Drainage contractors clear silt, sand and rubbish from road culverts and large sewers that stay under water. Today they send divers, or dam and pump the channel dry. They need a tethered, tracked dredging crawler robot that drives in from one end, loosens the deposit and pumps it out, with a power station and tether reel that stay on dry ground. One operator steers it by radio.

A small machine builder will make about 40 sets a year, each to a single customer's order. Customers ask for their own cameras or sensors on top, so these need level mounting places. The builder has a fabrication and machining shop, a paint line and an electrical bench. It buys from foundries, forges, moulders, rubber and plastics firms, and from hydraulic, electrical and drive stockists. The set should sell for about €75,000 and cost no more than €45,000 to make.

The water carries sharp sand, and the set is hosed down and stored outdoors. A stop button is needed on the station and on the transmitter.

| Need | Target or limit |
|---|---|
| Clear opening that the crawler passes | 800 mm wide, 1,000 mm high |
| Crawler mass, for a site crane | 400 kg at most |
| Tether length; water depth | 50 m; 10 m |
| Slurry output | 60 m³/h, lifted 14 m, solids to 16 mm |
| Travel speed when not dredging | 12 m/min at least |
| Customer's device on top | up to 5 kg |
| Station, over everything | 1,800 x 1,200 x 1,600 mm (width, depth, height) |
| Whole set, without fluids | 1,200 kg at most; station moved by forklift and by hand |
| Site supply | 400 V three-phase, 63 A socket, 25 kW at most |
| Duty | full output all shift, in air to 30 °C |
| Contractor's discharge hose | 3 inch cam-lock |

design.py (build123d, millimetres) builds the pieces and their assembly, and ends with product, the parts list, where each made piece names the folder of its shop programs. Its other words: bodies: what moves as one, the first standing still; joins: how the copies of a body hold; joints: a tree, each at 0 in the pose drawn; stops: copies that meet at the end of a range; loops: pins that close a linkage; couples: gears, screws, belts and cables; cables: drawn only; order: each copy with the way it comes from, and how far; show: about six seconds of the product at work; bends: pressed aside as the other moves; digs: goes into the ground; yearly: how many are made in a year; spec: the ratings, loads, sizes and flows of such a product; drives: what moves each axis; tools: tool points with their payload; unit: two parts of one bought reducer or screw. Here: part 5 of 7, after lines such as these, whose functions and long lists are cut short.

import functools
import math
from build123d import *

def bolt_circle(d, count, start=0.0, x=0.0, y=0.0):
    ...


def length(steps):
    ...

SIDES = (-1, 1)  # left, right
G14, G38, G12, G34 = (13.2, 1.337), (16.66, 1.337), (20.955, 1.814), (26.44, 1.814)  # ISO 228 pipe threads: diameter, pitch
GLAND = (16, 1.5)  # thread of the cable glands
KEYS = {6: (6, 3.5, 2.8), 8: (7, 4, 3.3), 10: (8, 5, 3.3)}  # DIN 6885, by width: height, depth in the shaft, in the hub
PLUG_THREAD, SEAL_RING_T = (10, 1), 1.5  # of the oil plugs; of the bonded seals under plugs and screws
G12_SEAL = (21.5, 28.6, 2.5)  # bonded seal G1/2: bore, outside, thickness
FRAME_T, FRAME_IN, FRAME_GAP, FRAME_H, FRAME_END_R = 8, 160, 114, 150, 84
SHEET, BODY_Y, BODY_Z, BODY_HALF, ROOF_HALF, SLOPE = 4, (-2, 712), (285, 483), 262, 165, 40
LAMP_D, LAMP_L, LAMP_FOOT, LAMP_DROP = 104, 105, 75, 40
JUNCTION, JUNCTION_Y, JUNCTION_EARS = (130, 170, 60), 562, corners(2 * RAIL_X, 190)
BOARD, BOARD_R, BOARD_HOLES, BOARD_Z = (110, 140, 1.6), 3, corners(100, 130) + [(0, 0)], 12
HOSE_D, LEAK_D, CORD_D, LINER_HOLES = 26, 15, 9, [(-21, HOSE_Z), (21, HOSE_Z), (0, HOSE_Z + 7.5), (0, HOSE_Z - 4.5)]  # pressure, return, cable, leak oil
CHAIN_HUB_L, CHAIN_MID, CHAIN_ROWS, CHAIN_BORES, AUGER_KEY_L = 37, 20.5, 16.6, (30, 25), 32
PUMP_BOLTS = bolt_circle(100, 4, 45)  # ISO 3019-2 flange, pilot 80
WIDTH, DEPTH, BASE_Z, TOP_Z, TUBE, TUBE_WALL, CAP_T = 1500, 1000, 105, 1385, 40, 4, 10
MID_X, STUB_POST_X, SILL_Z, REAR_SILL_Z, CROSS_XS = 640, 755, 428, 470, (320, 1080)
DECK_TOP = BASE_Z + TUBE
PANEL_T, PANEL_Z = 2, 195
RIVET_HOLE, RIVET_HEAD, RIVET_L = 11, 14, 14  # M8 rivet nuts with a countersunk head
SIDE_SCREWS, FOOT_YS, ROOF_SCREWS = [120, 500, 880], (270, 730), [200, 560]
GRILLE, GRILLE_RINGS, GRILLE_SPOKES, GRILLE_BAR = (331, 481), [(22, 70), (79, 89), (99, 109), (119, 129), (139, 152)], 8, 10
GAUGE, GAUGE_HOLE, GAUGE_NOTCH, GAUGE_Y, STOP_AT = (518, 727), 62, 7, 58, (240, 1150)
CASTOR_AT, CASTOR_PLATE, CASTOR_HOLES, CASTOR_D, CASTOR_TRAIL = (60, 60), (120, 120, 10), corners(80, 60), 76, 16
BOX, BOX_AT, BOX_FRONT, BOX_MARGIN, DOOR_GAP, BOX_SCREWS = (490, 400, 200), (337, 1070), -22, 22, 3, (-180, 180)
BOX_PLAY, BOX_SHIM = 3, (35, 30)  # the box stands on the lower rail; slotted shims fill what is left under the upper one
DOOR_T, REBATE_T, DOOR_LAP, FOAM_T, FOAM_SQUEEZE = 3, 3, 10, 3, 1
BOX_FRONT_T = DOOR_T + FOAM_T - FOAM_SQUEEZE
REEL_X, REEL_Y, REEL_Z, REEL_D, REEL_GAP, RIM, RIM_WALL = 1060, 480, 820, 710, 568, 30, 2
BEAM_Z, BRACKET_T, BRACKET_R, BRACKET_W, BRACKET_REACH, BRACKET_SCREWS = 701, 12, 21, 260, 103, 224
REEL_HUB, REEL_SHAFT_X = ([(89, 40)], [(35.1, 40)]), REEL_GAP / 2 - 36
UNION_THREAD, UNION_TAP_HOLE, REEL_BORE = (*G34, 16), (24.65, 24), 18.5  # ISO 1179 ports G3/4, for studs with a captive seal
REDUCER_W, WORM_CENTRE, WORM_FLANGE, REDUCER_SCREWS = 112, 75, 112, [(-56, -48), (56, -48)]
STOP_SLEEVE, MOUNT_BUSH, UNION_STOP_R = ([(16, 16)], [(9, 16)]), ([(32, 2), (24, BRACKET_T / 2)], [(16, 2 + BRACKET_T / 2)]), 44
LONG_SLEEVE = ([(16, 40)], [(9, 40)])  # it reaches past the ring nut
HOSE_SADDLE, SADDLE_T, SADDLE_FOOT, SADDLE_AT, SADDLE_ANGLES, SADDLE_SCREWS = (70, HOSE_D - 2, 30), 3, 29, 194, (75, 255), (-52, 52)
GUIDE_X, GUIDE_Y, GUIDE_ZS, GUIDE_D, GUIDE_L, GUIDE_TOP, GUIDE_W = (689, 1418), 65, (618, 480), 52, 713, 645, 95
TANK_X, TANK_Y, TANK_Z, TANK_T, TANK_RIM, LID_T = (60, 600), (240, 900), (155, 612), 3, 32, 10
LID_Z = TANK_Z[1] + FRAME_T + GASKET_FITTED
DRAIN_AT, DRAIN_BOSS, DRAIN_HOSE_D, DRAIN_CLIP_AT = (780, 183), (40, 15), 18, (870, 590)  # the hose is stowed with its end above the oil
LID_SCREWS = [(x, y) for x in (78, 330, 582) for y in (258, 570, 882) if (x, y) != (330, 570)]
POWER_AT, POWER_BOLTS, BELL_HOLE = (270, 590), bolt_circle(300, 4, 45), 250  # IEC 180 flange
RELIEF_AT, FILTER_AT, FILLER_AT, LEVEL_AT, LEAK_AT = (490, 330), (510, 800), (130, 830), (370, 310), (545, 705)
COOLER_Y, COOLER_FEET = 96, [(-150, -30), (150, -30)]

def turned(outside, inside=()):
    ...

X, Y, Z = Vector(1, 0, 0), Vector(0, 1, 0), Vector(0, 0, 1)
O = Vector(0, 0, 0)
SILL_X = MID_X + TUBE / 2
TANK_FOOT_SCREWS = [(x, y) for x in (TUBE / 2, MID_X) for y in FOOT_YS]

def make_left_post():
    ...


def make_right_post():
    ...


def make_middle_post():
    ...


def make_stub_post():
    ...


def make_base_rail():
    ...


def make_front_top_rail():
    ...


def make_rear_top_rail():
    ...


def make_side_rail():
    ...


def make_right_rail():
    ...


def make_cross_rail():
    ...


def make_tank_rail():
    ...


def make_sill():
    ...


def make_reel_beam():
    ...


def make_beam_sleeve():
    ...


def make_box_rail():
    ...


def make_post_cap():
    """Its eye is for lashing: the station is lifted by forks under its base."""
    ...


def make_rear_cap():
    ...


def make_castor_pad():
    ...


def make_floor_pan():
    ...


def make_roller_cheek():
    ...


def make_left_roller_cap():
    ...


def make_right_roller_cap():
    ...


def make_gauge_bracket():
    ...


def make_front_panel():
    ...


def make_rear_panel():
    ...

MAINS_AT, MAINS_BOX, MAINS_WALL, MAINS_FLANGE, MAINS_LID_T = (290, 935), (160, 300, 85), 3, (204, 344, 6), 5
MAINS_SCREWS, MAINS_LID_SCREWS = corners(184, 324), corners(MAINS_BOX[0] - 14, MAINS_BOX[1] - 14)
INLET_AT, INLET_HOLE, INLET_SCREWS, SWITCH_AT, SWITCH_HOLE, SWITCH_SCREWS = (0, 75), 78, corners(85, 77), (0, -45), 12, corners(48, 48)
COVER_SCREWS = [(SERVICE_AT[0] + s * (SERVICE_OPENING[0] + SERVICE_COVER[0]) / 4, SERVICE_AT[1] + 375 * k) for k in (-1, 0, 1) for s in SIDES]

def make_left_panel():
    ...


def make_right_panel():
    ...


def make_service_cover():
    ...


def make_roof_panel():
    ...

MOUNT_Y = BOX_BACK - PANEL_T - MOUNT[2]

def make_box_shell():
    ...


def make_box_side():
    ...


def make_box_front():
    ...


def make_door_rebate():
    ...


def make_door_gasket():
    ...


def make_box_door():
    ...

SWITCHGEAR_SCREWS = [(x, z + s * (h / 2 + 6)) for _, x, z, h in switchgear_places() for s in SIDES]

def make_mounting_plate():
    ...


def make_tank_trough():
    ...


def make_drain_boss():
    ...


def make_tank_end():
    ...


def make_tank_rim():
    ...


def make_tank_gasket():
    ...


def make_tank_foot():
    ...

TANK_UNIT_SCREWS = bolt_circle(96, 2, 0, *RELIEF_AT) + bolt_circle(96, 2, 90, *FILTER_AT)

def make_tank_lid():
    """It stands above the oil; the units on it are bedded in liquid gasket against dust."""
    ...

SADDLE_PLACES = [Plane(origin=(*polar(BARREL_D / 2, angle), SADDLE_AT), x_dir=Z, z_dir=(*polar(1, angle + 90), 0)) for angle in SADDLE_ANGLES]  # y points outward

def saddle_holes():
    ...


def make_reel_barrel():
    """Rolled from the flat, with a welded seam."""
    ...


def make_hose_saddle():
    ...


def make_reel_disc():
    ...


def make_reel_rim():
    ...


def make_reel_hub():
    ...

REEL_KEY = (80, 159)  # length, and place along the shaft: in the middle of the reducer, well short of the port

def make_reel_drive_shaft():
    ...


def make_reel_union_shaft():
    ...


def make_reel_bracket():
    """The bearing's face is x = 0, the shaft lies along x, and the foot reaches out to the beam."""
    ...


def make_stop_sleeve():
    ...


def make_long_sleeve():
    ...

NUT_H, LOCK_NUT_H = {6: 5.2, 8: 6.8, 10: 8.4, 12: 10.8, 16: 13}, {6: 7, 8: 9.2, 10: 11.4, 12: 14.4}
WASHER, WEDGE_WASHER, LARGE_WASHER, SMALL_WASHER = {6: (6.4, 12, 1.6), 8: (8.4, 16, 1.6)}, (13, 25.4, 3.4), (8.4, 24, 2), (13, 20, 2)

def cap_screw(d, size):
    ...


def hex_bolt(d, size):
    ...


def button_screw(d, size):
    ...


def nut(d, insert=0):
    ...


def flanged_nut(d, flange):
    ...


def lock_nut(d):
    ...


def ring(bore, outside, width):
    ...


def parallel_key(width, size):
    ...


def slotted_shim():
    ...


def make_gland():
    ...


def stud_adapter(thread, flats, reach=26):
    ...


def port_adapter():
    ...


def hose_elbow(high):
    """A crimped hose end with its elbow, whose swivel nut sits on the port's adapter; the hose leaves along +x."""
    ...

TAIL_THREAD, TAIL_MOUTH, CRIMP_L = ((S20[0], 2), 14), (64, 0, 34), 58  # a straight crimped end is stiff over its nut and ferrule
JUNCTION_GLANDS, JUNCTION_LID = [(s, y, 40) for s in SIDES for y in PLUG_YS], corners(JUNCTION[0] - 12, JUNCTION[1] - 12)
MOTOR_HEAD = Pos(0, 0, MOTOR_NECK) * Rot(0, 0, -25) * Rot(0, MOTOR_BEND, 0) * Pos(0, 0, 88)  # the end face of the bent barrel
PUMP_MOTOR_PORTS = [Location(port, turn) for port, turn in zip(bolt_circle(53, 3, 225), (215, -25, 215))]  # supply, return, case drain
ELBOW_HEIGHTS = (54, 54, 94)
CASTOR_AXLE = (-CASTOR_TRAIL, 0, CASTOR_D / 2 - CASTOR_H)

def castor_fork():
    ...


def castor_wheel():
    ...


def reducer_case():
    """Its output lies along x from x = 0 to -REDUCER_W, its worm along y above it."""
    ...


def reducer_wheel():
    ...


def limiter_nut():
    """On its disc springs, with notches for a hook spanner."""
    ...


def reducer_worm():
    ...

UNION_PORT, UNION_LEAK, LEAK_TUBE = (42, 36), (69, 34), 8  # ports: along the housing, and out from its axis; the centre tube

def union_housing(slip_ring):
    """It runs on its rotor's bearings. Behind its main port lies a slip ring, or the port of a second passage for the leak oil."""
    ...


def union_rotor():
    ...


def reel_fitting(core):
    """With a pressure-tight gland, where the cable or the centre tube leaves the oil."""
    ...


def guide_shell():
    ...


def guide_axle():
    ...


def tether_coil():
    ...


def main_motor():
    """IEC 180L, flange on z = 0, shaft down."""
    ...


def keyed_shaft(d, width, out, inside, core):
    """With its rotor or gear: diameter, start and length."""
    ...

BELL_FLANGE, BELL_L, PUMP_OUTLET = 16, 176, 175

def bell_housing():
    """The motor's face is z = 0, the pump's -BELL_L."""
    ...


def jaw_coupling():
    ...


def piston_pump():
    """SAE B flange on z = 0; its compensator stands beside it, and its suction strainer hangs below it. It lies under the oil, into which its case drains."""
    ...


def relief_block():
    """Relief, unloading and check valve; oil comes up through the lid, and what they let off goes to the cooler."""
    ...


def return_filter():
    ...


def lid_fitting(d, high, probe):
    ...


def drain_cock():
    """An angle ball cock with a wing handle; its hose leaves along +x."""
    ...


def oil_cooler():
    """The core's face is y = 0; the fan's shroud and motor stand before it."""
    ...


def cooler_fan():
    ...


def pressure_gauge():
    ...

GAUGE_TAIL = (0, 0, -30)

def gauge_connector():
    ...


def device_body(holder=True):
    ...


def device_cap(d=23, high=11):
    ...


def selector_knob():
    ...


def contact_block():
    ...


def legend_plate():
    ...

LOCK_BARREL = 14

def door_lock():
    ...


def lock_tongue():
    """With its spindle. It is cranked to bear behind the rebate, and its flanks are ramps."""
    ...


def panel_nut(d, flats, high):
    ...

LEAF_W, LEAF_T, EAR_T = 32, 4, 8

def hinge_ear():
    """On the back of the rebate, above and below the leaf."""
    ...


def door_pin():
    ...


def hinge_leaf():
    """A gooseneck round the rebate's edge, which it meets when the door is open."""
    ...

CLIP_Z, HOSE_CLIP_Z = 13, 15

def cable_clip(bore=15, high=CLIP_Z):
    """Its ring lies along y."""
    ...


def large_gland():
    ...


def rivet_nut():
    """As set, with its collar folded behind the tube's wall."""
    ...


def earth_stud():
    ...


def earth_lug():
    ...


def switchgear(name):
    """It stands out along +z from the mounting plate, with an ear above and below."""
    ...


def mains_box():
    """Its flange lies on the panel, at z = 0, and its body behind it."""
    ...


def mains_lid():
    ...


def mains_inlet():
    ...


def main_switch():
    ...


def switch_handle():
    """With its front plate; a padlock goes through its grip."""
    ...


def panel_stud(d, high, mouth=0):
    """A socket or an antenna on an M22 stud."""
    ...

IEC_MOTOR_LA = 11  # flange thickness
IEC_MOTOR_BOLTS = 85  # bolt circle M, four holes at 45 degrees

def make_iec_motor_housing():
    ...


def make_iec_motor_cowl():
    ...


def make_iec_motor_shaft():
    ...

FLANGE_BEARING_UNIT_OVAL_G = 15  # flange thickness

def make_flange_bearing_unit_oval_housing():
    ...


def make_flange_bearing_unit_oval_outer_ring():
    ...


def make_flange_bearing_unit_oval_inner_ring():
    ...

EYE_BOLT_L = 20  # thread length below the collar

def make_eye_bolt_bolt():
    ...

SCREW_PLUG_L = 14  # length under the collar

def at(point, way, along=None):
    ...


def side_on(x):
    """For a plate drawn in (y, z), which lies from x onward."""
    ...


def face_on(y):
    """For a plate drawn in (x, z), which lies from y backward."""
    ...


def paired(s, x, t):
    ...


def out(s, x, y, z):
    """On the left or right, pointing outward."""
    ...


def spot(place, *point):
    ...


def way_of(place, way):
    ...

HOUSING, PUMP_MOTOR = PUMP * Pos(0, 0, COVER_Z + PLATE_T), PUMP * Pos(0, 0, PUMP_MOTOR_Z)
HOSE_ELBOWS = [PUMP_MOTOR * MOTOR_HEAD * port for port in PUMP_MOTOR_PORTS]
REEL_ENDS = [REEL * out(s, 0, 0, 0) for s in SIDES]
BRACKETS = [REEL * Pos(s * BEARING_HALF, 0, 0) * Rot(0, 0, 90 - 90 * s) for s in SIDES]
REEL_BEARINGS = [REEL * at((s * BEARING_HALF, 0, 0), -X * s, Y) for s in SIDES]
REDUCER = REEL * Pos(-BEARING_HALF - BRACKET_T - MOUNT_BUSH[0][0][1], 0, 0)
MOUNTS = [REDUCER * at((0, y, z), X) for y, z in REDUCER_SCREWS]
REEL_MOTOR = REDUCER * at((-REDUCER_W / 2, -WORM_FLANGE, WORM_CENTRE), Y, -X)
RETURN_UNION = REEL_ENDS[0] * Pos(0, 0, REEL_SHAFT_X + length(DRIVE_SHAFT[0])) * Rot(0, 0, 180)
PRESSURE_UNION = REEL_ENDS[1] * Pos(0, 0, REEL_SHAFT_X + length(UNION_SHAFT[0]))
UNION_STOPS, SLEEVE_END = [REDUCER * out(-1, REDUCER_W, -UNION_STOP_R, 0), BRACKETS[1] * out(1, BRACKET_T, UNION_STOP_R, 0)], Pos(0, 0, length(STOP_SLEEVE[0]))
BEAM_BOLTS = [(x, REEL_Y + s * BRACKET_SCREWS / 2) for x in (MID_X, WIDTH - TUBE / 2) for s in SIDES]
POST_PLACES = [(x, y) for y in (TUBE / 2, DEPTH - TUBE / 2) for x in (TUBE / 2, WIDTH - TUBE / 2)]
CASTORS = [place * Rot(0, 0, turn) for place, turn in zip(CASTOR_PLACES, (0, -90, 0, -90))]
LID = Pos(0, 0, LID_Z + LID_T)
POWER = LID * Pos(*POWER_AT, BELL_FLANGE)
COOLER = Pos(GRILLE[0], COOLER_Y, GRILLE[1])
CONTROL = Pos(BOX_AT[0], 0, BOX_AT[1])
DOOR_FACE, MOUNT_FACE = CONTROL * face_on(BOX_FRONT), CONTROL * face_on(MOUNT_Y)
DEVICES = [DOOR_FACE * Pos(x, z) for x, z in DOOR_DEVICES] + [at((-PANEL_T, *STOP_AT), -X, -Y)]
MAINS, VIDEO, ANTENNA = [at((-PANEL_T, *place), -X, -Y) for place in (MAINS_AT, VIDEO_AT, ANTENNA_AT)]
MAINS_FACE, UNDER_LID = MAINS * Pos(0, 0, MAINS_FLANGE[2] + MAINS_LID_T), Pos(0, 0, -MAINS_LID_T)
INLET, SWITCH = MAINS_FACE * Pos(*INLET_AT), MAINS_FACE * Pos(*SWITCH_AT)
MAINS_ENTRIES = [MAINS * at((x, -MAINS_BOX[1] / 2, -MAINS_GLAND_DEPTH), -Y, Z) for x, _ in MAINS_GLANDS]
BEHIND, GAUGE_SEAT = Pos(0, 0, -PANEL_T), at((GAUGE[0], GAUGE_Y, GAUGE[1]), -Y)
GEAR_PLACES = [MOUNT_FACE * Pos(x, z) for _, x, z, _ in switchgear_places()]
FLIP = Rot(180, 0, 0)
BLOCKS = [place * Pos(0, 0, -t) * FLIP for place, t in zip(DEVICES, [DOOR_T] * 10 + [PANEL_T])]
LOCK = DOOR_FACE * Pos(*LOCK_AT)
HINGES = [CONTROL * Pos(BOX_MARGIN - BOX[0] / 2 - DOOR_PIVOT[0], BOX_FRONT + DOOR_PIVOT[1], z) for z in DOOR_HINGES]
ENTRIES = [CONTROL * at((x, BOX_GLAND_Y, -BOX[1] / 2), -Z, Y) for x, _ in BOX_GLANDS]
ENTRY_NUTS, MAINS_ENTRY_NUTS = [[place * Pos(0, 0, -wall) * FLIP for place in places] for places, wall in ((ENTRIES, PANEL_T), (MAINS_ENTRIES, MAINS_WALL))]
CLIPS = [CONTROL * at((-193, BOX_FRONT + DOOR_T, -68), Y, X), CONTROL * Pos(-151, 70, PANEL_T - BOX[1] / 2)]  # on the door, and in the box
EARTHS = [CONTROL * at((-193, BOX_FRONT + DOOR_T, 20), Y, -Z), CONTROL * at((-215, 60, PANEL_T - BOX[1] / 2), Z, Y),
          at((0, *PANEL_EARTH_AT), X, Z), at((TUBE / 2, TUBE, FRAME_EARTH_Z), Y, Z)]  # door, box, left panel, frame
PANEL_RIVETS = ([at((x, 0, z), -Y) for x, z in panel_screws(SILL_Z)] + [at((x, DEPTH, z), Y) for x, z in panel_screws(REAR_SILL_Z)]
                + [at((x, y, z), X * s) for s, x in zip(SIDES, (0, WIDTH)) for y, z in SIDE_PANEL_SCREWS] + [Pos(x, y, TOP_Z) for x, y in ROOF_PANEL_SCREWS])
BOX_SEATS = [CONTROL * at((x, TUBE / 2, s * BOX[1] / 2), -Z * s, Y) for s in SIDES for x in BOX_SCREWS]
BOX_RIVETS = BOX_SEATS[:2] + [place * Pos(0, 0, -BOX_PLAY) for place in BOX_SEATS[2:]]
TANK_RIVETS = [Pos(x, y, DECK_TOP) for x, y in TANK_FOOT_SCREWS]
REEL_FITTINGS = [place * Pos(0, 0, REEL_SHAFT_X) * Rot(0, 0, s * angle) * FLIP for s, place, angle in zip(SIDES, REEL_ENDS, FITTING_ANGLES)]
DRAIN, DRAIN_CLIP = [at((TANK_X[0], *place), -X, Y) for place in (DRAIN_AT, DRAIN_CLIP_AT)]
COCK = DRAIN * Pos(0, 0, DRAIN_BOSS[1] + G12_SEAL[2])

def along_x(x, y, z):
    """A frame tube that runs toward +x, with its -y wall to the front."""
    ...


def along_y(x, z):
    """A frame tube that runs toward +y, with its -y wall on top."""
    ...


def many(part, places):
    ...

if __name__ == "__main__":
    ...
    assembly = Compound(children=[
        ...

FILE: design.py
        *many(hex_bolt(8, 30), [PUMP_MOTOR * Pos(x, y, 14) for x, y in PUMP_BOLTS]),  # Pump motor bolt
        *many(port_adapter(), HOSE_ELBOWS),  # Port adapter
        *many(hose_elbow(ELBOW_HEIGHTS[0]), HOSE_ELBOWS[:2]),  # Hose elbow
        HOSE_ELBOWS[2] * hose_elbow(ELBOW_HEIGHTS[2]),  # Drain elbow-1
        # Station frame
        *many(make_left_post(), [Pos(*POST_PLACES[k], BASE_Z) * Rot(0, 0, 90 * k) for k in (0, 2)]),  # Left post
        *many(make_right_post(), [Pos(*POST_PLACES[k + 1], BASE_Z) * Rot(0, 0, 90 * k) for k in (0, 2)]),  # Right post
        *many(make_middle_post(), [Pos(MID_X, POST_PLACES[k][1], DECK_TOP) * Rot(0, 0, 90 * k) for k in (0, 2)]),  # Middle post
        Pos(STUB_POST_X, TUBE / 2, DECK_TOP) * make_stub_post(),  # Stub post-1
        *many(make_base_rail(), [along_x(TUBE, y, BASE_Z + TUBE / 2) for _, y in POST_PLACES[::2]]),  # Base rail
        along_x(TUBE, TUBE / 2, TOP_Z - TUBE / 2) * make_front_top_rail(),  # Front top rail-1
        along_x(TUBE, DEPTH - TUBE / 2, TOP_Z - TUBE / 2) * make_rear_top_rail(),  # Rear top rail-1
        *many(make_side_rail(), [along_y(TUBE / 2, z) for z in (BASE_Z + TUBE / 2, TOP_Z - TUBE / 2)]),  # Side rail
        *many(make_right_rail(), [along_y(WIDTH - TUBE / 2, z) for z in (BASE_Z + TUBE / 2, TOP_Z - TUBE / 2)]),  # Right rail
        *many(make_cross_rail(), [along_y(x, BASE_Z + TUBE / 2) for x in CROSS_XS]),  # Cross rail
        along_y(MID_X, BASE_Z + TUBE / 2) * make_tank_rail(),  # Tank rail-1
        *many(make_sill(), [along_x(SILL_X, y, z - TUBE / 2) * Rot(0, 0, turn) for y, z, turn in ((TUBE / 2, SILL_Z, 0), (DEPTH - TUBE / 2, REAR_SILL_Z, 180))]),  # Sill
        *many(make_reel_beam(), [along_y(x, BEAM_Z - TUBE / 2) for x, _ in BEAM_BOLTS[::2]]),  # Reel beam
        *many(make_beam_sleeve(), [Pos(x, y, BEAM_Z - TUBE) for x, y in BEAM_BOLTS]),  # Beam sleeve
        *many(make_box_rail(), [along_x(TUBE, TUBE / 2, BOX_AT[1] + s * (BOX[1] + TUBE) / 2 + play) * Rot(0, 0, 90 + 90 * s) for s, play in zip(SIDES, (0, BOX_PLAY))]),  # Box rail
        *many(make_post_cap(), [Pos(x, y, TOP_Z - CAP_T) for x, y in POST_PLACES[:2]]),  # Post cap
        *many(make_rear_cap(), [Pos(x, y, TOP_Z - CAP_T) for x, y in POST_PLACES[2:]]),  # Rear cap
        *many(rivet_nut(), PANEL_RIVETS + BOX_RIVETS + TANK_RIVETS),  # Rivet nut
        *many(nut(10), [Pos(x, y, TOP_Z) for x, y in POST_PLACES[:2]]),  # Eye nut
        *many(make_eye_bolt_bolt(), [Pos(x, y, TOP_Z + NUT_H[10]) for x, y in POST_PLACES[:2]]),  # Eye bolt
        *many(make_castor_pad(), CASTORS),  # Castor pad
        *many(castor_fork(), CASTORS),  # Castor fork
        *many(castor_wheel(), [place * at(CASTOR_AXLE, Y) for place in CASTORS]),  # Castor wheel
        *many(hex_bolt(8, 12), [place * at((x, y, -4), -Z) for place in CASTORS for x, y in CASTOR_HOLES]),  # Castor bolt
        Pos(0, 0, DECK_TOP) * make_floor_pan(),  # Floor pan-1
        *many(make_roller_cheek(), [side_on(GUIDE_X[0] - FRAME_T), side_on(GUIDE_X[1])]),  # Roller cheek
        Pos(SILL_X, 4, GUIDE_TOP) * make_left_roller_cap(),  # Left roller cap-1
        Pos(WIDTH - TUBE, 4 + GUIDE_W, GUIDE_TOP) * Rot(0, 0, 180) * make_right_roller_cap(),  # Right roller cap-1
        *many(guide_axle(), [at((GUIDE_X[0], GUIDE_Y, z), X) for z in GUIDE_ZS]),  # Guide axle
        *many(guide_shell(), [at(((sum(GUIDE_X) - GUIDE_L) / 2, GUIDE_Y, z), X) for z in GUIDE_ZS]),  # Guide roller
        *many(hex_bolt(8, 20), [at((x + s * FRAME_T, GUIDE_Y, z), X * s) for s, x in zip(SIDES, GUIDE_X) for z in GUIDE_ZS]),  # Guide bolt
        Pos(0, 0, GAUGE[1]) * make_gauge_bracket(),  # Gauge bracket-1
        GAUGE_SEAT * gauge_connector(),  # Gauge connector-1
        GAUGE_SEAT * Pos(0, 0, -SHEET) * FLIP * panel_nut(GLAND[0], 22, 6),  # Gauge nut-1
        at((GAUGE[0], TUBE, GAUGE[1]), -Y) * pressure_gauge(),  # Pressure gauge-1
        # Panels
        face_on(0) * make_front_panel(),  # Front panel-1
        face_on(DEPTH + PANEL_T) * make_rear_panel(),  # Rear panel-1
        side_on(-PANEL_T) * make_left_panel(),  # Left panel-1
        *many(flanged_nut(8, 22.5), [at((0, y, z), X) for y, z in COVER_SCREWS]),  # Cover nut
        side_on(-2 * PANEL_T) * make_service_cover(),  # Service cover-1
        *many(button_screw(8, 16), [at((-2 * PANEL_T, y, z), -X) for y, z in COVER_SCREWS]),  # Cover screw
        side_on(WIDTH) * make_right_panel(),  # Right panel-1
        Pos(0, 0, TOP_Z) * make_roof_panel(),  # Roof panel-1
        *many(button_screw(8, 16), [place * Pos(0, 0, PANEL_T) for place in PANEL_RIVETS]),  # Panel screw
        # Reel
        REEL_ENDS[1] * make_reel_barrel(),  # Reel barrel-1
        *many(make_reel_disc(), [place * Pos(0, 0, REEL_GAP / 2) for place in REEL_ENDS]),  # Reel disc
        *many(make_reel_rim(), [place * Pos(0, 0, (REEL_GAP + RIM) / 2) for place in REEL_ENDS]),  # Reel rim
        *many(make_reel_hub(), [place * Pos(0, 0, REEL_SHAFT_X + 4) for place in REEL_ENDS]),  # Reel hub
        REEL_ENDS[0] * Pos(0, 0, REEL_SHAFT_X) * make_reel_drive_shaft(),  # Reel drive shaft-1
        REEL_ENDS[1] * Pos(0, 0, REEL_SHAFT_X) * make_reel_union_shaft(),  # Reel union shaft-1
        REEL_ENDS[0] * at((35 / 2 - KEYS[10][1], 0, REEL_SHAFT_X + REEL_KEY[1]), X, Z) * parallel_key(10, REEL_KEY[0]),  # Reel key-1
        REEL_FITTINGS[0] * reel_fitting(CORD_D),  # Reel tee-1
        REEL_FITTINGS[1] * reel_fitting(LEAK_TUBE),  # Reel elbow-1
        REEL_ENDS[1] * tether_coil(),  # Tether coil-1
        *many(make_hose_saddle(), [REEL_ENDS[1] * place.location for place in SADDLE_PLACES]),  # Hose saddle
        *many(button_screw(6, 10), [REEL_ENDS[1] * at(point - way * SADDLE_T, -way) for point, way in saddle_holes()]),  # Saddle clamp screw
        *many(make_reel_bracket(), BRACKETS),  # Reel bracket
        *many(hex_bolt(10, 65), [Pos(x, y, BEAM_Z + BRACKET_T) for x, y in BEAM_BOLTS]),  # Beam bolt
        *many(lock_nut(10), [at((x, y, BEAM_Z - TUBE), -Z) for x, y in BEAM_BOLTS]),  # Beam nut
        *many(make_flange_bearing_unit_oval_housing(), REEL_BEARINGS),  # Reel bearing housing
        *many(make_flange_bearing_unit_oval_outer_ring(), REEL_BEARINGS),  # Reel bearing outer ring
        *many(make_flange_bearing_unit_oval_inner_ring(), REEL_BEARINGS),  # Reel bearing inner ring
        *many(ring(*WEDGE_WASHER), [place * Pos(s * 65, 0, FLANGE_BEARING_UNIT_OVAL_G) for place in REEL_BEARINGS for s in SIDES]),  # Reel bearing washer
        *many(hex_bolt(12, 30), [place * Pos(s * 65, 0, FLANGE_BEARING_UNIT_OVAL_G + WEDGE_WASHER[2]) for place in REEL_BEARINGS for s in SIDES]),  # Reel bearing bolt
        REDUCER * reducer_case(),  # Reducer case-1
        REDUCER * out(-1, 0, 0, 0) * reducer_wheel(),  # Reducer wheel-1
        REDUCER * out(-1, REDUCER_W + 1, 0, 0) * limiter_nut(),  # Clutch ring-1
        REEL_MOTOR * reducer_worm(),  # Reducer worm-1
        *many(make_stop_sleeve(), MOUNTS + UNION_STOPS[1:]),  # Stop sleeve
        UNION_STOPS[0] * make_long_sleeve(),  # Long sleeve-1
        *many(turned(*MOUNT_BUSH), MOUNTS + [place * SLEEVE_END * FLIP for place in MOUNTS]),  # Mount bush
        *many(ring(*LARGE_WASHER), [place * SLEEVE_END for place in MOUNTS]),  # Mount washer
        *many(hex_bolt(8, 30), [place * SLEEVE_END * Pos(0, 0, LARGE_WASHER[2]) for place in MOUNTS]),  # Bracket screw
        REEL_MOTOR * make_iec_motor_housing(),  # Reel motor-1
        REEL_MOTOR * make_iec_motor_cowl(),  # Reel motor cowl-1
        REEL_MOTOR * make_iec_motor_shaft(),  # Reel motor shaft-1
        *many(cap_screw(6, 16), [REEL_MOTOR * Pos(x, y, 9) for x, y in bolt_circle(85, 4, 45)]),  # Reel motor screw
        RETURN_UNION * union_housing(True),  # Return union-1
        RETURN_UNION * union_rotor(),  # Return union rotor-1
        UNION_STOPS[0] * Pos(0, 0, length(LONG_SLEEVE[0])) * cap_screw(8, 55),  # Long union screw-1
        UNION_STOPS[1] * SLEEVE_END * cap_screw(8, 25),  # Union screw-1
        PRESSURE_UNION * union_housing(False),  # Pressure union-1
        PRESSURE_UNION * union_rotor(),  # Pressure union rotor-1
        # Power unit
        make_tank_trough(),  # Tank trough-1
        *many(make_tank_end(), [face_on(TANK_Y[0] + TANK_T), face_on(TANK_Y[1])]),  # Tank end
        Pos(0, 0, TANK_Z[1]) * make_tank_rim(),  # Tank rim-1
        *many(make_tank_foot(), [Pos(0, y, TANK_Z[0] - FRAME_T) for y in FOOT_YS]),  # Tank foot
        *many(cap_screw(8, 25), [Pos(x, y, TANK_Z[0]) for x, y in TANK_FOOT_SCREWS]),  # Tank foot screw
        DRAIN * make_drain_boss(),  # Drain boss-1
        DRAIN * Pos(0, 0, DRAIN_BOSS[1]) * ring(*G12_SEAL),  # Drain seal-1
        COCK * drain_cock(),  # Drain cock-1
        DRAIN_CLIP * cable_clip(DRAIN_HOSE_D + 1, HOSE_CLIP_Z),  # Hose clip-1
        Pos(0, 0, TANK_Z[1] + FRAME_T) * make_tank_gasket(),  # Tank gasket-1
        Pos(0, 0, LID_Z) * make_tank_lid(),  # Tank lid-1
        *many(cap_screw(8, 20), [LID * Pos(x, y) for x, y in LID_SCREWS]),  # Tank lid screw
        POWER * bell_housing(),  # Bell housing-1
        POWER * main_motor(),  # Main motor-1
        POWER * keyed_shaft(48, 14, 110, 439.5, (160, 130, 260)),  # Main motor shaft-1
        POWER * jaw_coupling(),  # Jaw coupling-1
        POWER * Pos(0, 0, -BELL_L) * piston_pump(),  # Piston pump-1
        POWER * Pos(0, 0, -BELL_L) * FLIP * keyed_shaft(22, 6, 50, 108.5, (56, 40, 40)),  # Piston pump shaft-1
        *many(cap_screw(12, 30), [POWER * at((s * 73, 0, -BELL_L - 14), -Z) for s in SIDES]),  # Piston pump screw
        *many(hex_bolt(16, 55), [POWER * Pos(x, y, 15) for x, y in POWER_BOLTS]),  # Main motor bolt
        *many(nut(16), [POWER * at((x, y, -BELL_FLANGE - LID_T), -Z) for x, y in POWER_BOLTS]),  # Weld nut
        LID * Pos(*RELIEF_AT) * relief_block(),  # Relief block-1
        LID * Pos(*FILTER_AT) * Rot(0, 0, 90) * return_filter(),  # Return filter-1
        *many(cap_screw(8, 20), [LID * Pos(x, y, 10) for x, y in TANK_UNIT_SCREWS]),  # Tank unit screw
        LID * Pos(*FILLER_AT) * lid_fitting(70, 55, 40),  # Filler breather-1
        LID * Pos(*LEVEL_AT) * lid_fitting(36, 50, 250),  # Level switch-1
        LID * Pos(*LEAK_AT) * stud_adapter(G12, 27),  # Leak oil adapter-1
        COOLER * oil_cooler(),  # Oil cooler-1
        COOLER * at(O, -Y) * cooler_fan(),  # Cooler fan-1
        *many(cap_screw(8, 20), [Pos(GRILLE[0] + x, COOLER_Y + y, DECK_TOP + PANEL_T + 5) for x, y in COOLER_FEET]),  # Cooler screw
        *many(lock_nut(8), [at((GRILLE[0] + x, COOLER_Y + y, DECK_TOP), -Z) for x, y in COOLER_FEET]),  # Cooler nut
        # Control box
        CONTROL * make_box_shell(),  # Box shell-1
        *many(make_box_side(), [CONTROL * paired(s, BOX[0] / 2 - PANEL_T, PANEL_T) for s in SIDES]),  # Box side
        CONTROL * face_on(BOX_FRONT + BOX_FRONT_T) * make_box_front(),  # Box front-1
        CONTROL * face_on(BOX_FRONT + BOX_FRONT_T + REBATE_T) * make_door_rebate(),  # Door rebate-1
        CONTROL * face_on(BOX_FRONT + BOX_FRONT_T) * make_door_gasket(),  # Door gasket-1
        CONTROL * face_on(BOX_FRONT + DOOR_T) * make_box_door(),  # Box door-1
        CONTROL * Pos(0, MOUNT_Y) * make_mounting_plate(),  # Mounting plate-1
        *many(slotted_shim(), BOX_RIVETS[2:]),  # Box shim
        *many(button_screw(8, 20), [place * Pos(0, 0, PANEL_T) for place in BOX_SEATS]),  # Box screw
        *many(large_gland(), ENTRIES[:2] + MAINS_ENTRIES[:1]),  # Large gland
        *many(panel_nut(32, 41, 7), ENTRY_NUTS[:2] + MAINS_ENTRY_NUTS[:1]),  # Large gland nut
        *many(make_gland(), ENTRIES[2:] + MAINS_ENTRIES[1:]),  # Box gland
        *many(panel_nut(16, 22, 5), ENTRY_NUTS[2:] + MAINS_ENTRY_NUTS[1:]),  # Box gland nut
        *many(earth_stud(), EARTHS),  # Earth stud
        *many(earth_lug(), EARTHS),  # Earth lug
        *many(lock_nut(6), [place * Pos(0, 0, 2) for place in EARTHS]),  # Earth nut
        *many(cable_clip(), CLIPS),  # Cable clip
        *many(hinge_ear(), [place * Pos(0, 0, s * (LEAF_W + EAR_T + 0.2) / 2) for place in HINGES for s in SIDES]),  # Hinge ear
        *many(door_pin(), [place * Pos(0, 0, LEAF_W / 2 + EAR_T + 0.1) for place in HINGES]),  # Door pin
        *many(hinge_leaf(), HINGES),  # Hinge leaf
        LOCK * door_lock(),  # Door lock-1
        LOCK * Pos(0, 0, -DOOR_T) * FLIP * panel_nut(22, 27, 5),  # Lock nut-1
        LOCK * lock_tongue(),  # Lock tongue-1
        *many(device_body(), DEVICES[:3]),  # Signal lamp
        *many(device_body(), DEVICES[3:5]),  # Selector
        *many(device_body(), DEVICES[5:10]),  # Push button
        DEVICES[10] * device_body(False),  # Stop button-1
        DEVICES[0] * Pos(0, 0, 4) * device_cap(),  # Red lens-1
        *many(device_cap(), [place * Pos(0, 0, 4) for place in DEVICES[1:3]]),  # Green lens
        *many(selector_knob(), [place * Pos(0, 0, 4) for place in DEVICES[3:5]]),  # Selector knob
        *many(device_cap(), [DEVICES[k] * Pos(0, 0, 4) for k in (5, 7, 8)]),  # Green cap
        *many(device_cap(), [DEVICES[k] * Pos(0, 0, 4) for k in (6, 9)]),  # Red cap
        DEVICES[10] * Pos(0, 0, 4) * device_cap(39, 24),  # Stop mushroom-1
        *many(contact_block(), BLOCKS[:3]),  # Lamp block
        *many(contact_block(), BLOCKS[3:5]),  # Selector block
        *many(contact_block(), BLOCKS[5:10]),  # Button block
        BLOCKS[10] * contact_block(),  # Stop block-1
        *many(legend_plate(), [place * Pos(0, 0, 3) for place in DEVICES[:10]]),  # Legend plate
        GEAR_PLACES[0] * switchgear("isolator"),  # Isolator-1
        GEAR_PLACES[1] * switchgear("phase relay"),  # Phase relay-1
        GEAR_PLACES[2] * switchgear("safety relay"),  # Safety relay-1
        GEAR_PLACES[3] * switchgear("supply"),  # Power supply-1
        GEAR_PLACES[4] * switchgear("receiver"),  # Radio receiver-1
        *many(switchgear("contactor"), GEAR_PLACES[5:8]),  # Contactor
        GEAR_PLACES[8] * switchgear("overload"),  # Overload relay-1
        GEAR_PLACES[9] * switchgear("inverter"),  # Inverter-1
        GEAR_PLACES[10] * switchgear("terminals"),  # Terminal row-1
        GEAR_PLACES[11] * switchgear("branch"),  # Branch breaker-1
        GEAR_PLACES[12] * switchgear("breaker"),  # Motor breaker-1
        GEAR_PLACES[13] * switchgear("timer"),  # Starter timer-1
        GEAR_PLACES[14] * switchgear("control"),  # Control supply-1
        *many(cap_screw(4, 8), [MOUNT_FACE * Pos(x, z, 4) for x, z in SWITCHGEAR_SCREWS]),  # Switchgear screw
        # Mains box
        MAINS * mains_box(),  # Mains box-1
        *many(cap_screw(6, 20), [MAINS * Pos(x, y, MAINS_FLANGE[2]) for x, y in MAINS_SCREWS]),  # Mains box screw
        *many(lock_nut(6), [MAINS * BEHIND * Pos(x, y) * FLIP for x, y in MAINS_SCREWS]),  # Mains box nut
        MAINS_FACE * UNDER_LID * mains_lid(),  # Mains lid-1
        *many(cap_screw(5, 16), [MAINS_FACE * Pos(x, y) for x, y in MAINS_LID_SCREWS]),  # Mains lid screw
        INLET * mains_inlet(),  # Mains inlet-1
        *many(cap_screw(6, 25), [INLET * Pos(x, y, 8) for x, y in INLET_SCREWS]),  # Inlet screw
        *many(lock_nut(6), [INLET * UNDER_LID * Pos(x, y) * FLIP for x, y in INLET_SCREWS]),  # Inlet nut
        SWITCH * UNDER_LID * main_switch(),  # Main switch-1
        SWITCH * switch_handle(),  # Switch handle-1
        *many(cap_screw(5, 20), [SWITCH * Pos(x, y, 6) for x, y in SWITCH_SCREWS]),  # Switch screw
        VIDEO * panel_stud(28, 14, 16),  # Video socket-1
        ANTENNA * panel_stud(80, 30),  # Antenna-1
        *many(panel_nut(22, 27, 5), [place * BEHIND * FLIP for place in (VIDEO, ANTENNA)]),  # Panel nut
    ])


# ---- The product: what its pieces are
STAINLESS, STEEL, SHEET_STEEL = "stainless steel 304", "mild steel S235", "steel DC01"
BRIGHT, ZINC, OCHRE = "stainless steel", "zinc steel", "#b8a65c paint"
YELLOW, FRAME_GREY, REEL_GREY, BOX_GREY, MOTOR_GREY, BLACK = "#e8b000 paint", "#3c444e paint", "#2e3034 paint", "#c6c9d0 paint", "#77797c paint", "#15171d paint"
DARK, RED, GREEN, PALE = "#1e1e20 plastic", "#d8283c plastic", "#0c9c66 plastic", "#d9dade plastic"
COARSE = {3: 0.5, 4: 0.7, 5: 0.8, 6: 1, 8: 1.25, 10: 1.5, 12: 1.75, 16: 2}


def made(material, finish, names):
    return {name: {"folder": name.lower().replace(" ", "_"), "material": material, "finish": finish} for name in names.split(", ")}


def standard(kind, finish=BRIGHT, **sizes):
    return {name.replace("_", " "): {"bought": f"{kind} {size}", "finish": finish} for name, size in sizes.items()}


def part(material, finish, grams, *threads, **more):
    return {"material": material, "finish": finish, "grams": grams, **({"threads": list(threads)} if threads else {}), **more}


def unit(bought, **parts):
    return {name.replace("_", " "): {"bought": bought, **entry} for name, entry in parts.items()}


def thread(size, start, way, depth, male=False):
    d, pitch = size if isinstance(size, tuple) else (size, COARSE[size])
    return {"male": male, "d": d, "pitch": pitch, "from": spot(Location(), *start), "to": spot(Location(), *(Vector(*start) + way * depth))}


LAMP_THREAD, DEVICE_THREAD = thread(8, (0, -LAMP_DROP, -LAMP_FOOT), Y, 14), thread((22, 1), O, -Z, 20, True)
DEVICE_BLOCK = part("PA6", DARK, 35, thread((22, 1), O, Z, 19))
UNION_STUD = thread(UNION_THREAD[:2], O, -Z, UNION_THREAD[2], True)
SET_SCREW_THREADS = [thread(6, (bore / 2 + 9.5, 0, CHAIN_MID), -X, 6.2) for bore in CHAIN_BORES]

PIECES = {
    **made(STAINLESS, BRIGHT, "Inner frame, Outer frame, Frame tie, Rear block, Rear lug, Rear plate, Saddle web, Saddle end, Saddle top, Sprocket hub, Hub washer, "
           "Road roller, Roller axle, Idler hub, Idler disc, Wheel spacer, Idler fork, Fork pad, Guard spacer, Track guard"),

    **made("wear steel 450 HB", "blackened steel", "Drive sprocket, Wear plate"),
    **made(STAINLESS, BRIGHT, "Body floor, Body shell, Rear wall, Front wall, Floor rail, Floor boss, Deck boss, Shoulder tab, Lifting bail, Tow handle, Tether tray, Tray pad, Hinge lug, Cylinder lug, "
           "Rear lamp bracket, Front lamp bracket, Clamp pad, Post foot, Post tube, Post disc, Deck cover, Arm foot, Near cheek, Far cheek, Arm floor, Arm lid, Arm pin, Arm stop, Arm tie, Liner stop"),
    **made(STAINLESS, BRIGHT, "Lid strap, Press plate, Clamp bridge, Mouth lip"),
    **made("acetal (POM)", "#8c8c90 plastic", "Mouth shoe"),
    **made(STAINLESS, BRIGHT, "Hood, Drive side, Idle side, Lift arm, Rod lug, Spill plate, Hood baffle, Suction box, Suction floor, Hinge pin, Cylinder pin, Auger tube, "
           "Auger plug, Left flight, Right flight, Bearing cartridge, Bearing retainer, Bearing cap, Case band, Case rim, Case cover, Intake grate"),
    **made("stainless steel 420", BRIGHT, "Drive stub, Idle stub"),
    **made(STAINLESS, BRIGHT, "Pump seat, Pump cover, Pump housing, Pump shaft, Impeller washer, Bearing spacer, Bearing sleeve, Pump coupling, Stop sleeve, Long sleeve, Support ring"),
    **made("stainless steel 420", BRIGHT, "Impeller"),  # its casting grade CA-40, hardened against sand
    **made("cast iron", MOTOR_GREY, "Pump casing"),
    **made(STEEL, OCHRE, "Oil pipe"),
    **made("phosphor bronze", "phosphor bronze", "Arm bush"),
    **made("aluminium 6061-T6", "aluminium", "Valve manifold"),
    **made("rubber NBR", "black rubber", "Deck gasket, Casing gasket, Case gasket, Cartridge gasket, Hose liner, Tank gasket"),
    **made("foam", "black rubber", "Door gasket"),
    **made("acetal (POM)", "white plastic", "Thrust washer"),
    **made("FR4", "green plastic", "Driver board"),
    **made(STEEL, FRAME_GREY, "Left post, Right post, Middle post, Stub post, Base rail, Front top rail, Rear top rail, Side rail, Right rail, Cross rail, Tank rail, Sill, Reel beam, "
           "Beam sleeve, Box rail, Post cap, Rear cap, Castor pad, Floor pan, Roller cheek, Left roller cap, Right roller cap, Gauge bracket"),
    **made(STEEL, REEL_GREY, "Reel barrel, Reel disc, Reel rim, Reel hub, Reel drive shaft, Reel union shaft, Reel bracket, Hose saddle, Tank trough, Tank end, Tank rim, Tank foot, Tank lid, Drain boss"),
    **made(SHEET_STEEL, YELLOW, "Front panel, Rear panel, Left panel, Right panel, Roof panel, Service cover"),
    **made(SHEET_STEEL, BOX_GREY, "Box shell, Box side, Door rebate, Box door"),
    **made(STEEL, BOX_GREY, "Box front, Mounting plate"),
    # Standard parts. Screws on the crawler are A4-80; those without a lock nut or wedge washer go in with thread locker.
    **standard("ISO4762", Rear_plate_screw="M10x25", Saddle_screw="M8x16", Travel_motor_screw="M12x45", Sprocket_screw="M8x25", Hub_screw="M8x25", Axle_screw="M8x20",
               Body_screw="M10x30", Clamp_screw="M6x60", Manifold_screw="M6x70", Valve_screw="M5x90", Junction_screw="M6x12", Junction_lid_screw="M4x12", Board_screw="M3x8", Arm_tie_screw="M6x100",
               Arm_lid_screw="M6x16", Strap_screw="M6x110", Keeper_screw="M6x12", Auger_bolt="M10x75", Auger_motor_screw="M12x45", Grate_screw="M6x10", Casing_screw="M8x90", Impeller_screw="M8x20"),
    **standard("ISO4762", ZINC, Long_union_screw="M8x55", Reel_motor_screw="M6x16", Union_screw="M8x25", Tank_foot_screw="M8x25", Tank_lid_screw="M8x20", Piston_pump_screw="M12x30",
               Tank_unit_screw="M8x20", Cooler_screw="M8x20", Switchgear_screw="M4x8", Inlet_screw="M6x25", Switch_screw="M5x20", Mains_box_screw="M6x20", Mains_lid_screw="M5x16"),
    **standard("ISO4017", Tension_bolt="M12x90", Guard_bolt="M8x25", Lamp_bolt="M8x16", Post_bolt="M6x20", Arm_pin_bolt="M10x30", Pump_motor_bolt="M8x30"),
    **standard("ISO4017", ZINC, Bracket_screw="M8x30", Castor_bolt="M8x12", Guide_bolt="M8x20", Beam_bolt="M10x65", Reel_bearing_bolt="M12x30", Main_motor_bolt="M16x55"),
    **standard("ISO7380", Cartridge_screw="M6x20", Panel_screw="M8x16", Cover_screw="M8x16", Box_screw="M8x20", Saddle_clamp_screw="M6x10"),
    **standard("ISO10642", Deck_screw="M5x25", Case_screw="M5x12", Housing_screw="M8x25"),
    **standard("ISO4026", Sprocket_set_screw="M6x6", Press_screw="M10x25"),
    **standard("ISO4032", Tension_nut="M12", Eye_nut="M10"),
    **standard("ISO7040", Rear_plate_nut="M10", Post_nut="M6", Auger_nut="M10", Motor_nut="M12", Arm_tie_nut="M6"),
    **standard("ISO7040", ZINC, Beam_nut="M10", Cooler_nut="M8", Earth_nut="M6", Inlet_nut="M6", Mains_box_nut="M6"),
    **standard("ISO7089", Manifold_washer="M6", Casing_washer="M8", Gasket_washer="M8"),
    **standard("BEARING", Wheel_bearing_outer_ring=6202, Wheel_bearing_inner_ring=6202, Shaft_bearing_outer_ring=6205, Shaft_bearing_inner_ring=6205),
    **standard("ORING", "black rubber", Spacer_ring="15x1.5", Housing_ring="52x2", Pilot_ring="80x2"),
    **standard("GLAND", Gland="M16", Box_gland="M16"),
    **unit("gland lock nut M16 x 1.5, brass", Box_gland_nut=part("brass", "chrome", 9, thread(GLAND, O, Z, 5))),
    **unit("cable gland M32 x 1.5 for 13 to 21 mm, brass", Large_gland=part("brass", "chrome", 110, thread((32, 1.5), O, -Z, 9, True))),
    **unit("gland lock nut M32 x 1.5, brass", Large_gland_nut=part("brass", "chrome", 38, thread((32, 1.5), O, Z, 7))),
    **unit("wedge-lock washer pair M12, DIN 25201, 13 x 25.4 x 3.4", Reel_bearing_washer=part("steel", ZINC, 9)),
    **unit("hexagon weld nut DIN929 M16, steel", Weld_nut=part(STEEL, REEL_GREY, 29, thread(16, O, Z, NUT_H[16]))),
    **unit("hexagon weld nut with flange DIN977 M8, steel", Cover_nut=part(STEEL, YELLOW, 12, thread(8, O, Z, 10))),
    **unit("blind rivet nut M8, countersunk head, sheet 3-5.5, steel", Rivet_nut=part("zinc steel", ZINC, 6, thread(8, Z * -(TUBE_WALL + 2), -Z, RIVET_L - TUBE_WALL - 2), set=True)),
    **unit("earthing weld stud M6 x 12 with 12 mm flange, steel 4.8, copper plated", Earth_stud=part(STEEL, "copper plated steel", 3, thread(6, Z * 2, Z, 10, True))),
    **unit("crimp ring terminal M6, 6 to 10 mm2, for the earth wire", Earth_lug=part("copper", "tin", 2)),
    **unit("parallel key DIN6885 B 8 x 7 x 32, steel C45", Auger_key=part("steel C45", "steel", 13)),
    **unit("parallel key DIN6885 A 6 x 6 x 20, steel C45", Pump_key=part("steel C45", "steel", 5)),
    **unit("parallel key DIN6885 A 10 x 8 x 80, steel C45", Reel_key=part("steel C45", "steel", 49)),
    **unit("rotary shaft seal 25 x 40 x 7, type AS, nbr, stainless spring, for 2 bar", Auger_seal=part("rubber NBR", "black rubber", 9)),
    **unit("rotary shaft seal 20 x 35 x 7, type AS, nbr, stainless spring, for 2 bar", Wheel_seal=part("rubber NBR", "black rubber", 7)),
    **unit("large washer ISO 7093 M8, 8.4 x 24 x 2, stainless", Axle_washer=part(STAINLESS, BRIGHT, 6), Mount_washer=part(STAINLESS, BRIGHT, 6)),
    **unit("bonded seal M10, 10.7 x 16 x 1.5, stainless", Plug_seal=part(STAINLESS, BRIGHT, 1)),
    **unit("bonded seal G1/2, 21.5 x 28.6 x 2.5, steel and nitrile, 400 bar", Gallery_seal=part("steel", ZINC, 4), Drain_seal=part("steel", ZINC, 4)),
    **unit("small washer ISO 7092 M12, 13 x 20 x 2, stainless", Motor_washer=part(STAINLESS, BRIGHT, 2.8)),
    **unit("self-locking sealing nut M12, with a polyamide ring that seals thread and face, stainless", Sealing_nut=part(STAINLESS, BRIGHT, 16, thread(12, O, Z, NUT_H[12]))),
    **unit("flange gasket SAE A, aramid fibre 0.5 mm", Motor_gasket=part("aramid fibre", "#146c48 plastic", 2.5)),
    **unit("distance washer 5.3 x 10 x 4, stainless", Deck_spacer=part(STAINLESS, BRIGHT, 1.8)),
    **unit("slotted shims 35 x 30 for M8, stainless, pack of 0.5 mm leaves, 3 mm", Box_shim=part(STAINLESS, BRIGHT, 20)),
    **unit("shim ring DIN 988 20 x 28 x 0.5, stainless", Impeller_shim=part(STAINLESS, BRIGHT, 1.2)),
    **unit("shaft circlip DIN 471 25 x 1.2, groove 23.9 x 1.3", Stub_circlip=part("spring steel", "blackened steel", 1.9, flexible=True)),
    **unit("screw plug DIN908 M10x1, stainless, hexagon socket 5", Case_plug=part(STAINLESS, BRIGHT, 7, thread(PLUG_THREAD, O, -Z, 8, True))),
    **unit("taper screw plug DIN906 M10x1, stainless, hexagon socket 5", Housing_plug=part(STAINLESS, BRIGHT, 4, thread(PLUG_THREAD, O, -Z, 8, True))),
    **unit("screw plug DIN908 G1/2, steel, hexagon socket 10", Gallery_plug=part("steel", ZINC, 45, thread(G12, O, -Z, SCREW_PLUG_L, True))),
    **unit("eye bolt DIN580 M10 x 20, 230 kg, steel C15E, zinc-plated", Eye_bolt=part("forged steel C15E", ZINC, 93, thread(10, O, -Z, EYE_BOLT_L, True))),
    # Units on the crawler
    **unit("rubber track belt 150 x 60 x 35, steel cords", Track=part("rubber", "black rubber", 9500)),
    **unit("orbital hydraulic motor 160 cm3, SAE A flange, 32 mm keyed shaft, 380 N m, G1/2", Travel_motor_nose=part("cast iron", ZINC, 2600),
           Travel_motor_body=part("cast iron", BLACK, 4300), Travel_motor_shaft=part("steel", "steel", 900, thread(8, Z * 70, -Z, 22))),
    **unit("orbital hydraulic motor 100 cm3, SAE A flange, 25 mm keyed shaft, 190 N m, G1/2", Auger_motor_nose=part("cast iron", MOTOR_GREY, 2000),
           Auger_motor_body=part("cast iron", MOTOR_GREY, 3200), Auger_motor_shaft=part("steel", "steel", 700)),
    **unit("bent-axis piston hydraulic motor 23 cm3, ISO 3019-2 flange, 20 mm keyed shaft, 350 bar, high-pressure shaft seal",
           Pump_motor=part("ductile iron", MOTOR_GREY, 7400, *[thread(G12, (MOTOR_HEAD * port).position, Vector(way_of(MOTOR_HEAD, -Z)), 16) for port in PUMP_MOTOR_PORTS]),
           Pump_motor_shaft=part("steel", "steel", 300)),
    **unit("hydraulic cylinder 40/25 x 150, eye ends for 20 mm pins, 180 bar", Cylinder_barrel=part("steel", "#24589c paint", 2309, *[thread(G14, (x, 0, 35), -Z, 12) for x in (46, 224)]),
           Cylinder_rod=part("steel, hard chromed", "chrome", 1469)),
    **unit("weld-in bulkhead elbow 20S, 24 degree cone, stainless", Weld_elbow=part(STAINLESS, BRIGHT, 560, thread(TAIL_THREAD[0], Z * -30, Z, TAIL_THREAD[1] + 2, True))),
    **unit("crimp hose end DN10 with 90 degree elbow and 20S swivel nut", Swivel_end=part("steel", ZINC, 210, thread(TAIL_THREAD[0], O, -Z, TAIL_THREAD[1]))),
    **unit("union nut DIN3870 20S with cutting ring", Pipe_nut=part("steel", ZINC, 105, thread(TAIL_THREAD[0], O, -Z, TAIL_THREAD[1]))),
    **unit("weld-in bulkhead elbow 16S, 24 degree cone, stainless", Front_elbow=part(STAINLESS, BRIGHT, 330)),
    **unit("weld-in bulkhead union 16S, 24 degree cone, stainless", Weld_union=part(STAINLESS, BRIGHT, 130)),
    **unit("weld-in nipple 16S for the flushing jet, stainless", Flush_nozzle=part(STAINLESS, BRIGHT, 95)),
    **unit("cutting-ring pipe coupling 20S with hose tail, stainless", Pipe_end=part(STAINLESS, BRIGHT, 110)),
    **unit("pipe clamp half DIN 3015, 20 mm", Pipe_clamp=part("PP", "#146c48 plastic", 25)),
    **unit("double nipple G1/2 with 60 degree cone, stainless", Port_adapter=part(STAINLESS, BRIGHT, 75, thread(G12, O, -Z, 12, True), thread(G12, Z * 10, Z, 12, True))),
    **unit("crimp hose end with 90 degree elbow and G1/2 swivel nut, stainless", Hose_elbow=part(STAINLESS, BRIGHT, 220, thread(G12, Z * 10, Z, 12))),
    **unit("crimp hose end with long 90 degree elbow and G1/2 swivel nut, stainless", Drain_elbow=part(STAINLESS, BRIGHT, 230, thread(G12, Z * 10, Z, 12))),
    **unit("stud adapter G1/4 to 10L, stainless", Cylinder_adapter=part(STAINLESS, BRIGHT, 35, thread(G14, O, -Z, 12, True))),
    **unit("long stud adapter G3/8 to 12L", Service_adapter=part("steel", ZINC, 165, thread(G38, O, -Z, 12, True))),
    **unit("adjustable stud elbow G1/2 to 20S", Supply_adapter=part("steel", ZINC, 330, thread(G12, O, -Z, 12, True))),
    **unit("stud adapter G1/2 to 12L", Leak_oil_adapter=part("steel", ZINC, 90, thread(G12, O, -Z, 12, True))),
    **unit("pilot-operated double check valve, ISO 4401 size 03 sandwich plate", Lock_valve=part("steel", ZINC, 1000)),
    **unit("cross-port relief valve with anti-cavitation checks, ISO 4401 size 03 sandwich plate", Relief_valve=part("steel", ZINC, 1300)),
    **unit("pressure-compensated flow regulator, ISO 4401 size 03 sandwich plate, set to 56 L/min", Flow_regulator=part("steel", ZINC, 1300)),
    **unit("proportional 4/3 solenoid valve, pressure-compensated, ISO 4401 size 03, 24 V 26 W, 12 L/min", Solenoid_valve=part("cast iron", "#24589c paint", 1950)),
    **unit("4/3 solenoid valve with motor spool, ISO 4401 size 03, 24 V 26 W, 80 L/min", Pump_valve=part("cast iron", "#24589c paint", 1950)),
    **unit("die-cast junction box 130 x 170 x 64, IP68, with seal", Junction_lid=part("aluminium", MOTOR_GREY, 230),
           Junction_box=part("aluminium", MOTOR_GREY, 650, *[thread(4, (x, y, JUNCTION[2]), -Z, 9) for x, y in JUNCTION_LID], *[thread(3, (x, y, BOARD_Z), -Z, 9) for x, y in BOARD_HOLES],
                             *[thread((16, 1.5), (s * JUNCTION[0] / 2, y, z), -X * s, 3) for s, y, z in JUNCTION_GLANDS])),
    **unit("water probe, two electrodes, 24 V", Water_probe=part("ABS", DARK, 30)),
    **unit("underwater LED lamp 24 V 21 W, IP68", Lamp_housing=part(STAINLESS, BRIGHT, 900, LAMP_THREAD), Lamp_glass=part("glass", "#30343c plastic", 60)),
    **unit("underwater camera 1080p with LED ring, 24 V 8 W, IP68", Camera_housing=part(STAINLESS, BRIGHT, 950, LAMP_THREAD), Camera_glass=part("glass", "#30343c plastic", 60)),
    **unit("radio remote control transmitter with two sticks, stop button, battery, guard and strap", Transmitter_case=part("PA6", "#f2400e plastic", 1100),
           Transmitter_panel=part("PA6", "#34363a plastic", 350), Transmitter_cheek=part("PA6", "#4a4442 plastic", 90), Transmitter_bar=part("aluminium", "aluminium", 55),
           Neck_strap=part("webbing", "black fabric", 60, flexible=True)),
    **unit("quick coupling 1/2 inch for flushing water, with dust cap", Flush_coupling=part(STAINLESS, BRIGHT, 180), Dust_cap=part("PVC", RED, 8)),
    **unit("camlock adapter 3 inch, weld end mitred 15 degrees, stainless", Discharge_coupling=part(STAINLESS, BRIGHT, 900)),
    **unit("silicon carbide face seal 25 mm with spring", Face_seal_rotor=part(STAINLESS, BRIGHT, 70), Face_seal_seat=part("ceramic", DARK, 25),
           Face_seal_cup=part("rubber NBR", "black rubber", 5)),
    **unit("sprocket 10B-2, 19 teeth, bore 30 with keyway", Auger_sprocket=part("steel C45", "blackened steel", 1050, SET_SCREW_THREADS[0])),
    **unit("sprocket 10B-2, 13 teeth, bore 25 with keyway", Motor_sprocket=part("steel C45", "blackened steel", 540, SET_SCREW_THREADS[1])),
    **unit("roller chain 10B-2, 40 links", Auger_chain=part("steel", "blackened steel", 1170)),
    # Units in the station
    **unit("low swivel castor 76 mm with brake, 350 kg", Castor_fork=part("steel", REEL_GREY, 750), Castor_wheel=part("PA6", DARK, 200)),
    **unit("conveyor roller 52 x 713 with sealed bearings, tapped axle", Guide_roller=part("steel", "#55565c paint", 1900),
           Guide_axle=part("steel", ZINC, 1000, thread(8, O, Z, 18), thread(8, Z * (GUIDE_X[1] - GUIDE_X[0]), -Z, 18))),
    **unit("pressure gauge 63 mm, 250 bar, back entry G1/4", Pressure_gauge=part(STAINLESS, "#3a2c20 paint", 200, thread(G14, O, -Z, 14, True))),
    **unit("bulkhead gauge connector G1/4 to 10L, with lock nut", Gauge_nut=part("steel", ZINC, 10, thread(GLAND, O, Z, 6)),
           Gauge_connector=part("steel", ZINC, 85, thread(G14, Z * (GAUGE_Y - TUBE), -Z, 14), thread(GLAND, O, -Z, -GAUGE_TAIL[2], True))),
    **unit("tether 50 m: two compact hydraulic hoses DN16, SAE 100R19 of the tight-bending kind (as Gates M4K), 280 bar, bend radius 75, a leak oil hose DN10, and a cable 2 x 2.5 mm2 with two data pairs, tied together",
           Tether_coil=part("rubber", "black rubber", 72000)),
    **unit("flanged rubber bush 16 x 24 x 8, 80 Shore A", Mount_bush=part("rubber NBR", "black rubber", 4)),
    **unit("oval flanged bearing unit UCFL207, shaft 35, bolts 130 apart", Reel_bearing_housing=part("cast iron", REEL_GREY, 770), Reel_bearing_outer_ring=part("bearing steel", "steel", 264),
           Reel_bearing_inner_ring=part("bearing steel", "steel", 216)),
    **unit("worm reducer size 75, ratio 100, hollow output 35, with built-in torque limiter (slip clutch) set to 210 N m", Clutch_ring=part("steel", "blackened steel", 180),
           Reducer_wheel=part("bronze", "steel", 2550), Reducer_worm=part("steel", "steel", 1000),
           Reducer_case=part("aluminium", MOTOR_GREY, 5600, *[thread(8, (0, y, z), -X, 16) for y, z in REDUCER_SCREWS], thread(8, (-REDUCER_W, -UNION_STOP_R, 0), X, 16))),
    **unit("three-phase motor 0.37 kW, 1370 rpm, 230/400 V, face flange 105", Reel_motor_cowl=part("steel", MOTOR_GREY, 180), Reel_motor_shaft=part("steel", "steel", 1800),
           Reel_motor=part("aluminium", MOTOR_GREY, 4020, *[thread(6, (x, y, 0), -Z, IEC_MOTOR_LA) for x, y in bolt_circle(IEC_MOTOR_BOLTS, 4, 45)])),
    **unit("hydraulic rotary union DN16, stud G3/4 with captive seal, with 6-way slip ring, 24 V 15 A", Return_union=part("steel", ZINC, 2000), Return_union_rotor=part("steel", "steel", 190, UNION_STUD)),
    **unit("hydraulic rotary union with two passages: DN16, 250 bar, round an 8 mm centre tube; stud G3/4 with captive seal", Pressure_union=part("steel", ZINC, 950),
           Pressure_union_rotor=part("steel", "steel", 190, UNION_STUD)),
    **unit("adjustable stud elbow G3/4 with captive seal to 20S, bored through for an 8 mm tube in a cutting ring", Reel_elbow=part("steel", ZINC, 310, UNION_STUD)),
    **unit("adjustable stud tee G3/4 with captive seal to 20S, with a pressure-tight cable feed-through", Reel_tee=part("steel", ZINC, 310, UNION_STUD)),
    **unit("IEC induction motor 180L V1, 22 kW, 1470 rpm, 400 V delta", Main_motor=part("cast iron", "#3f5a78 paint", 140000), Main_motor_shaft=part("steel", "steel", 45000)),
    **unit("bell housing 350 for IEC 180 and SAE B", Bell_housing=part("aluminium", "aluminium", 4800, *[thread(12, (s * 73, 0, -BELL_L), Z, 18) for s in SIDES])),
    **unit("jaw coupling size 42, bores 48 and 22 with keyways and set screws", Jaw_coupling=part("steel", "steel", 3600)),
    **unit("axial piston pump 50 cm3, pressure-compensated at 160 bar, SAE B, with suction strainer", Piston_pump=part("cast iron", BLACK, 21000), Piston_pump_shaft=part("steel", "steel", 1250)),
    **unit("relief block 180 bar with check valve and 24 V 26 W unloading valve, open when off", Relief_block=part("steel", ZINC, 3800)),
    **unit("tank-top return filter 100 L/min, 20 micron", Return_filter=part("aluminium", "aluminium", 1600)),
    **unit("filler breather G1/2", Filler_breather=part("steel", "chrome", 200, thread(G12, O, -Z, 10, True))),
    **unit("angle ball drain cock G1/2 for oil, with 0.6 m of hose", Drain_cock=part("brass", "brass", 190, thread(G12, O, -Z, 14, True))),
    **unit("self-adhesive hose clip 19 mm", Hose_clip=part("PA6", PALE, 5)),
    **unit("oil level and temperature switch G1/2, 24 V", Level_switch=part("brass", "brass", 250, thread(G12, O, -Z, 10, True))),
    **unit("air-oil cooler 100 L/min, 0.22 kW/K, with fan motor 230 V 140 W", Oil_cooler=part("aluminium", BLACK, 11000), Cooler_fan=part("steel", BLACK, 600)),
    **unit("concealed weld-on gooseneck hinge for cabinet doors, 90 degrees, with knurled pin", Hinge_ear=part(STEEL, BOX_GREY, 6), Door_pin=part("steel", ZINC, 5),
           Hinge_leaf=part("structural steel S355", BOX_GREY, 115)),
    **unit("self-adhesive cable clip 15 mm", Cable_clip=part("PA6", PALE, 4)),
    **unit("quarter-turn cabinet lock with escutcheon, sprung spindle and cranked tongue", Door_lock=part("zinc", "chrome", 110, thread((22, 1.5), O, -Z, LOCK_BARREL, True)),
           Lock_nut=part("steel", ZINC, 10, thread((22, 1.5), O, Z, 5)), Lock_tongue=part("steel", ZINC, 45)),
    **unit("pilot lamp 22 mm, LED 24 V 0.5 W", Signal_lamp=part("PA6", DARK, 14, DEVICE_THREAD), Red_lens=part("PC", RED, 4), Green_lens=part("PC", GREEN, 4), Lamp_block=DEVICE_BLOCK),
    **unit("selector switch 22 mm, 24 V 6 A", Selector=part("zinc", "#586078 plastic", 25, DEVICE_THREAD), Selector_knob=part("PA6", DARK, 5), Selector_block=DEVICE_BLOCK),
    **unit("push button 22 mm, 24 V 6 A", Push_button=part("PA6", DARK, 14, DEVICE_THREAD), Green_cap=part("PC", GREEN, 4), Red_cap=part("PC", RED, 4), Button_block=DEVICE_BLOCK),
    **unit("emergency stop button 22 mm, latching, 24 V 6 A", Stop_button=part("PA6", "#e8b000 plastic", 20, DEVICE_THREAD), Stop_mushroom=part("PC", RED, 15), Stop_block=DEVICE_BLOCK),
    **unit("self-adhesive legend plate", Legend_plate=part("PVC", "white plastic", 0.4)),
    **unit("earth-leakage circuit breaker 4-pole, 400 V 63 A, 30 mA, type B", Isolator=part("PA6", PALE, 480)),
    **unit("miniature circuit breaker 3-pole and neutral, 400 V, C 6 A", Branch_breaker=part("PA6", PALE, 340)),
    **unit("motor circuit breaker 3-pole, 400 V, D 50 A, 10 kA", Motor_breaker=part("PA6", PALE, 480)),
    **unit("star-delta timer relay 24 V, 6 s, with a 50 ms pause", Starter_timer=part("PA6", PALE, 110)),
    **unit("power supply 230 V to 24 V 3 A, fused", Control_supply=part("aluminium", "aluminium", 300)),
    **unit("phase sequence relay 400 V", Phase_relay=part("PA6", PALE, 120)),
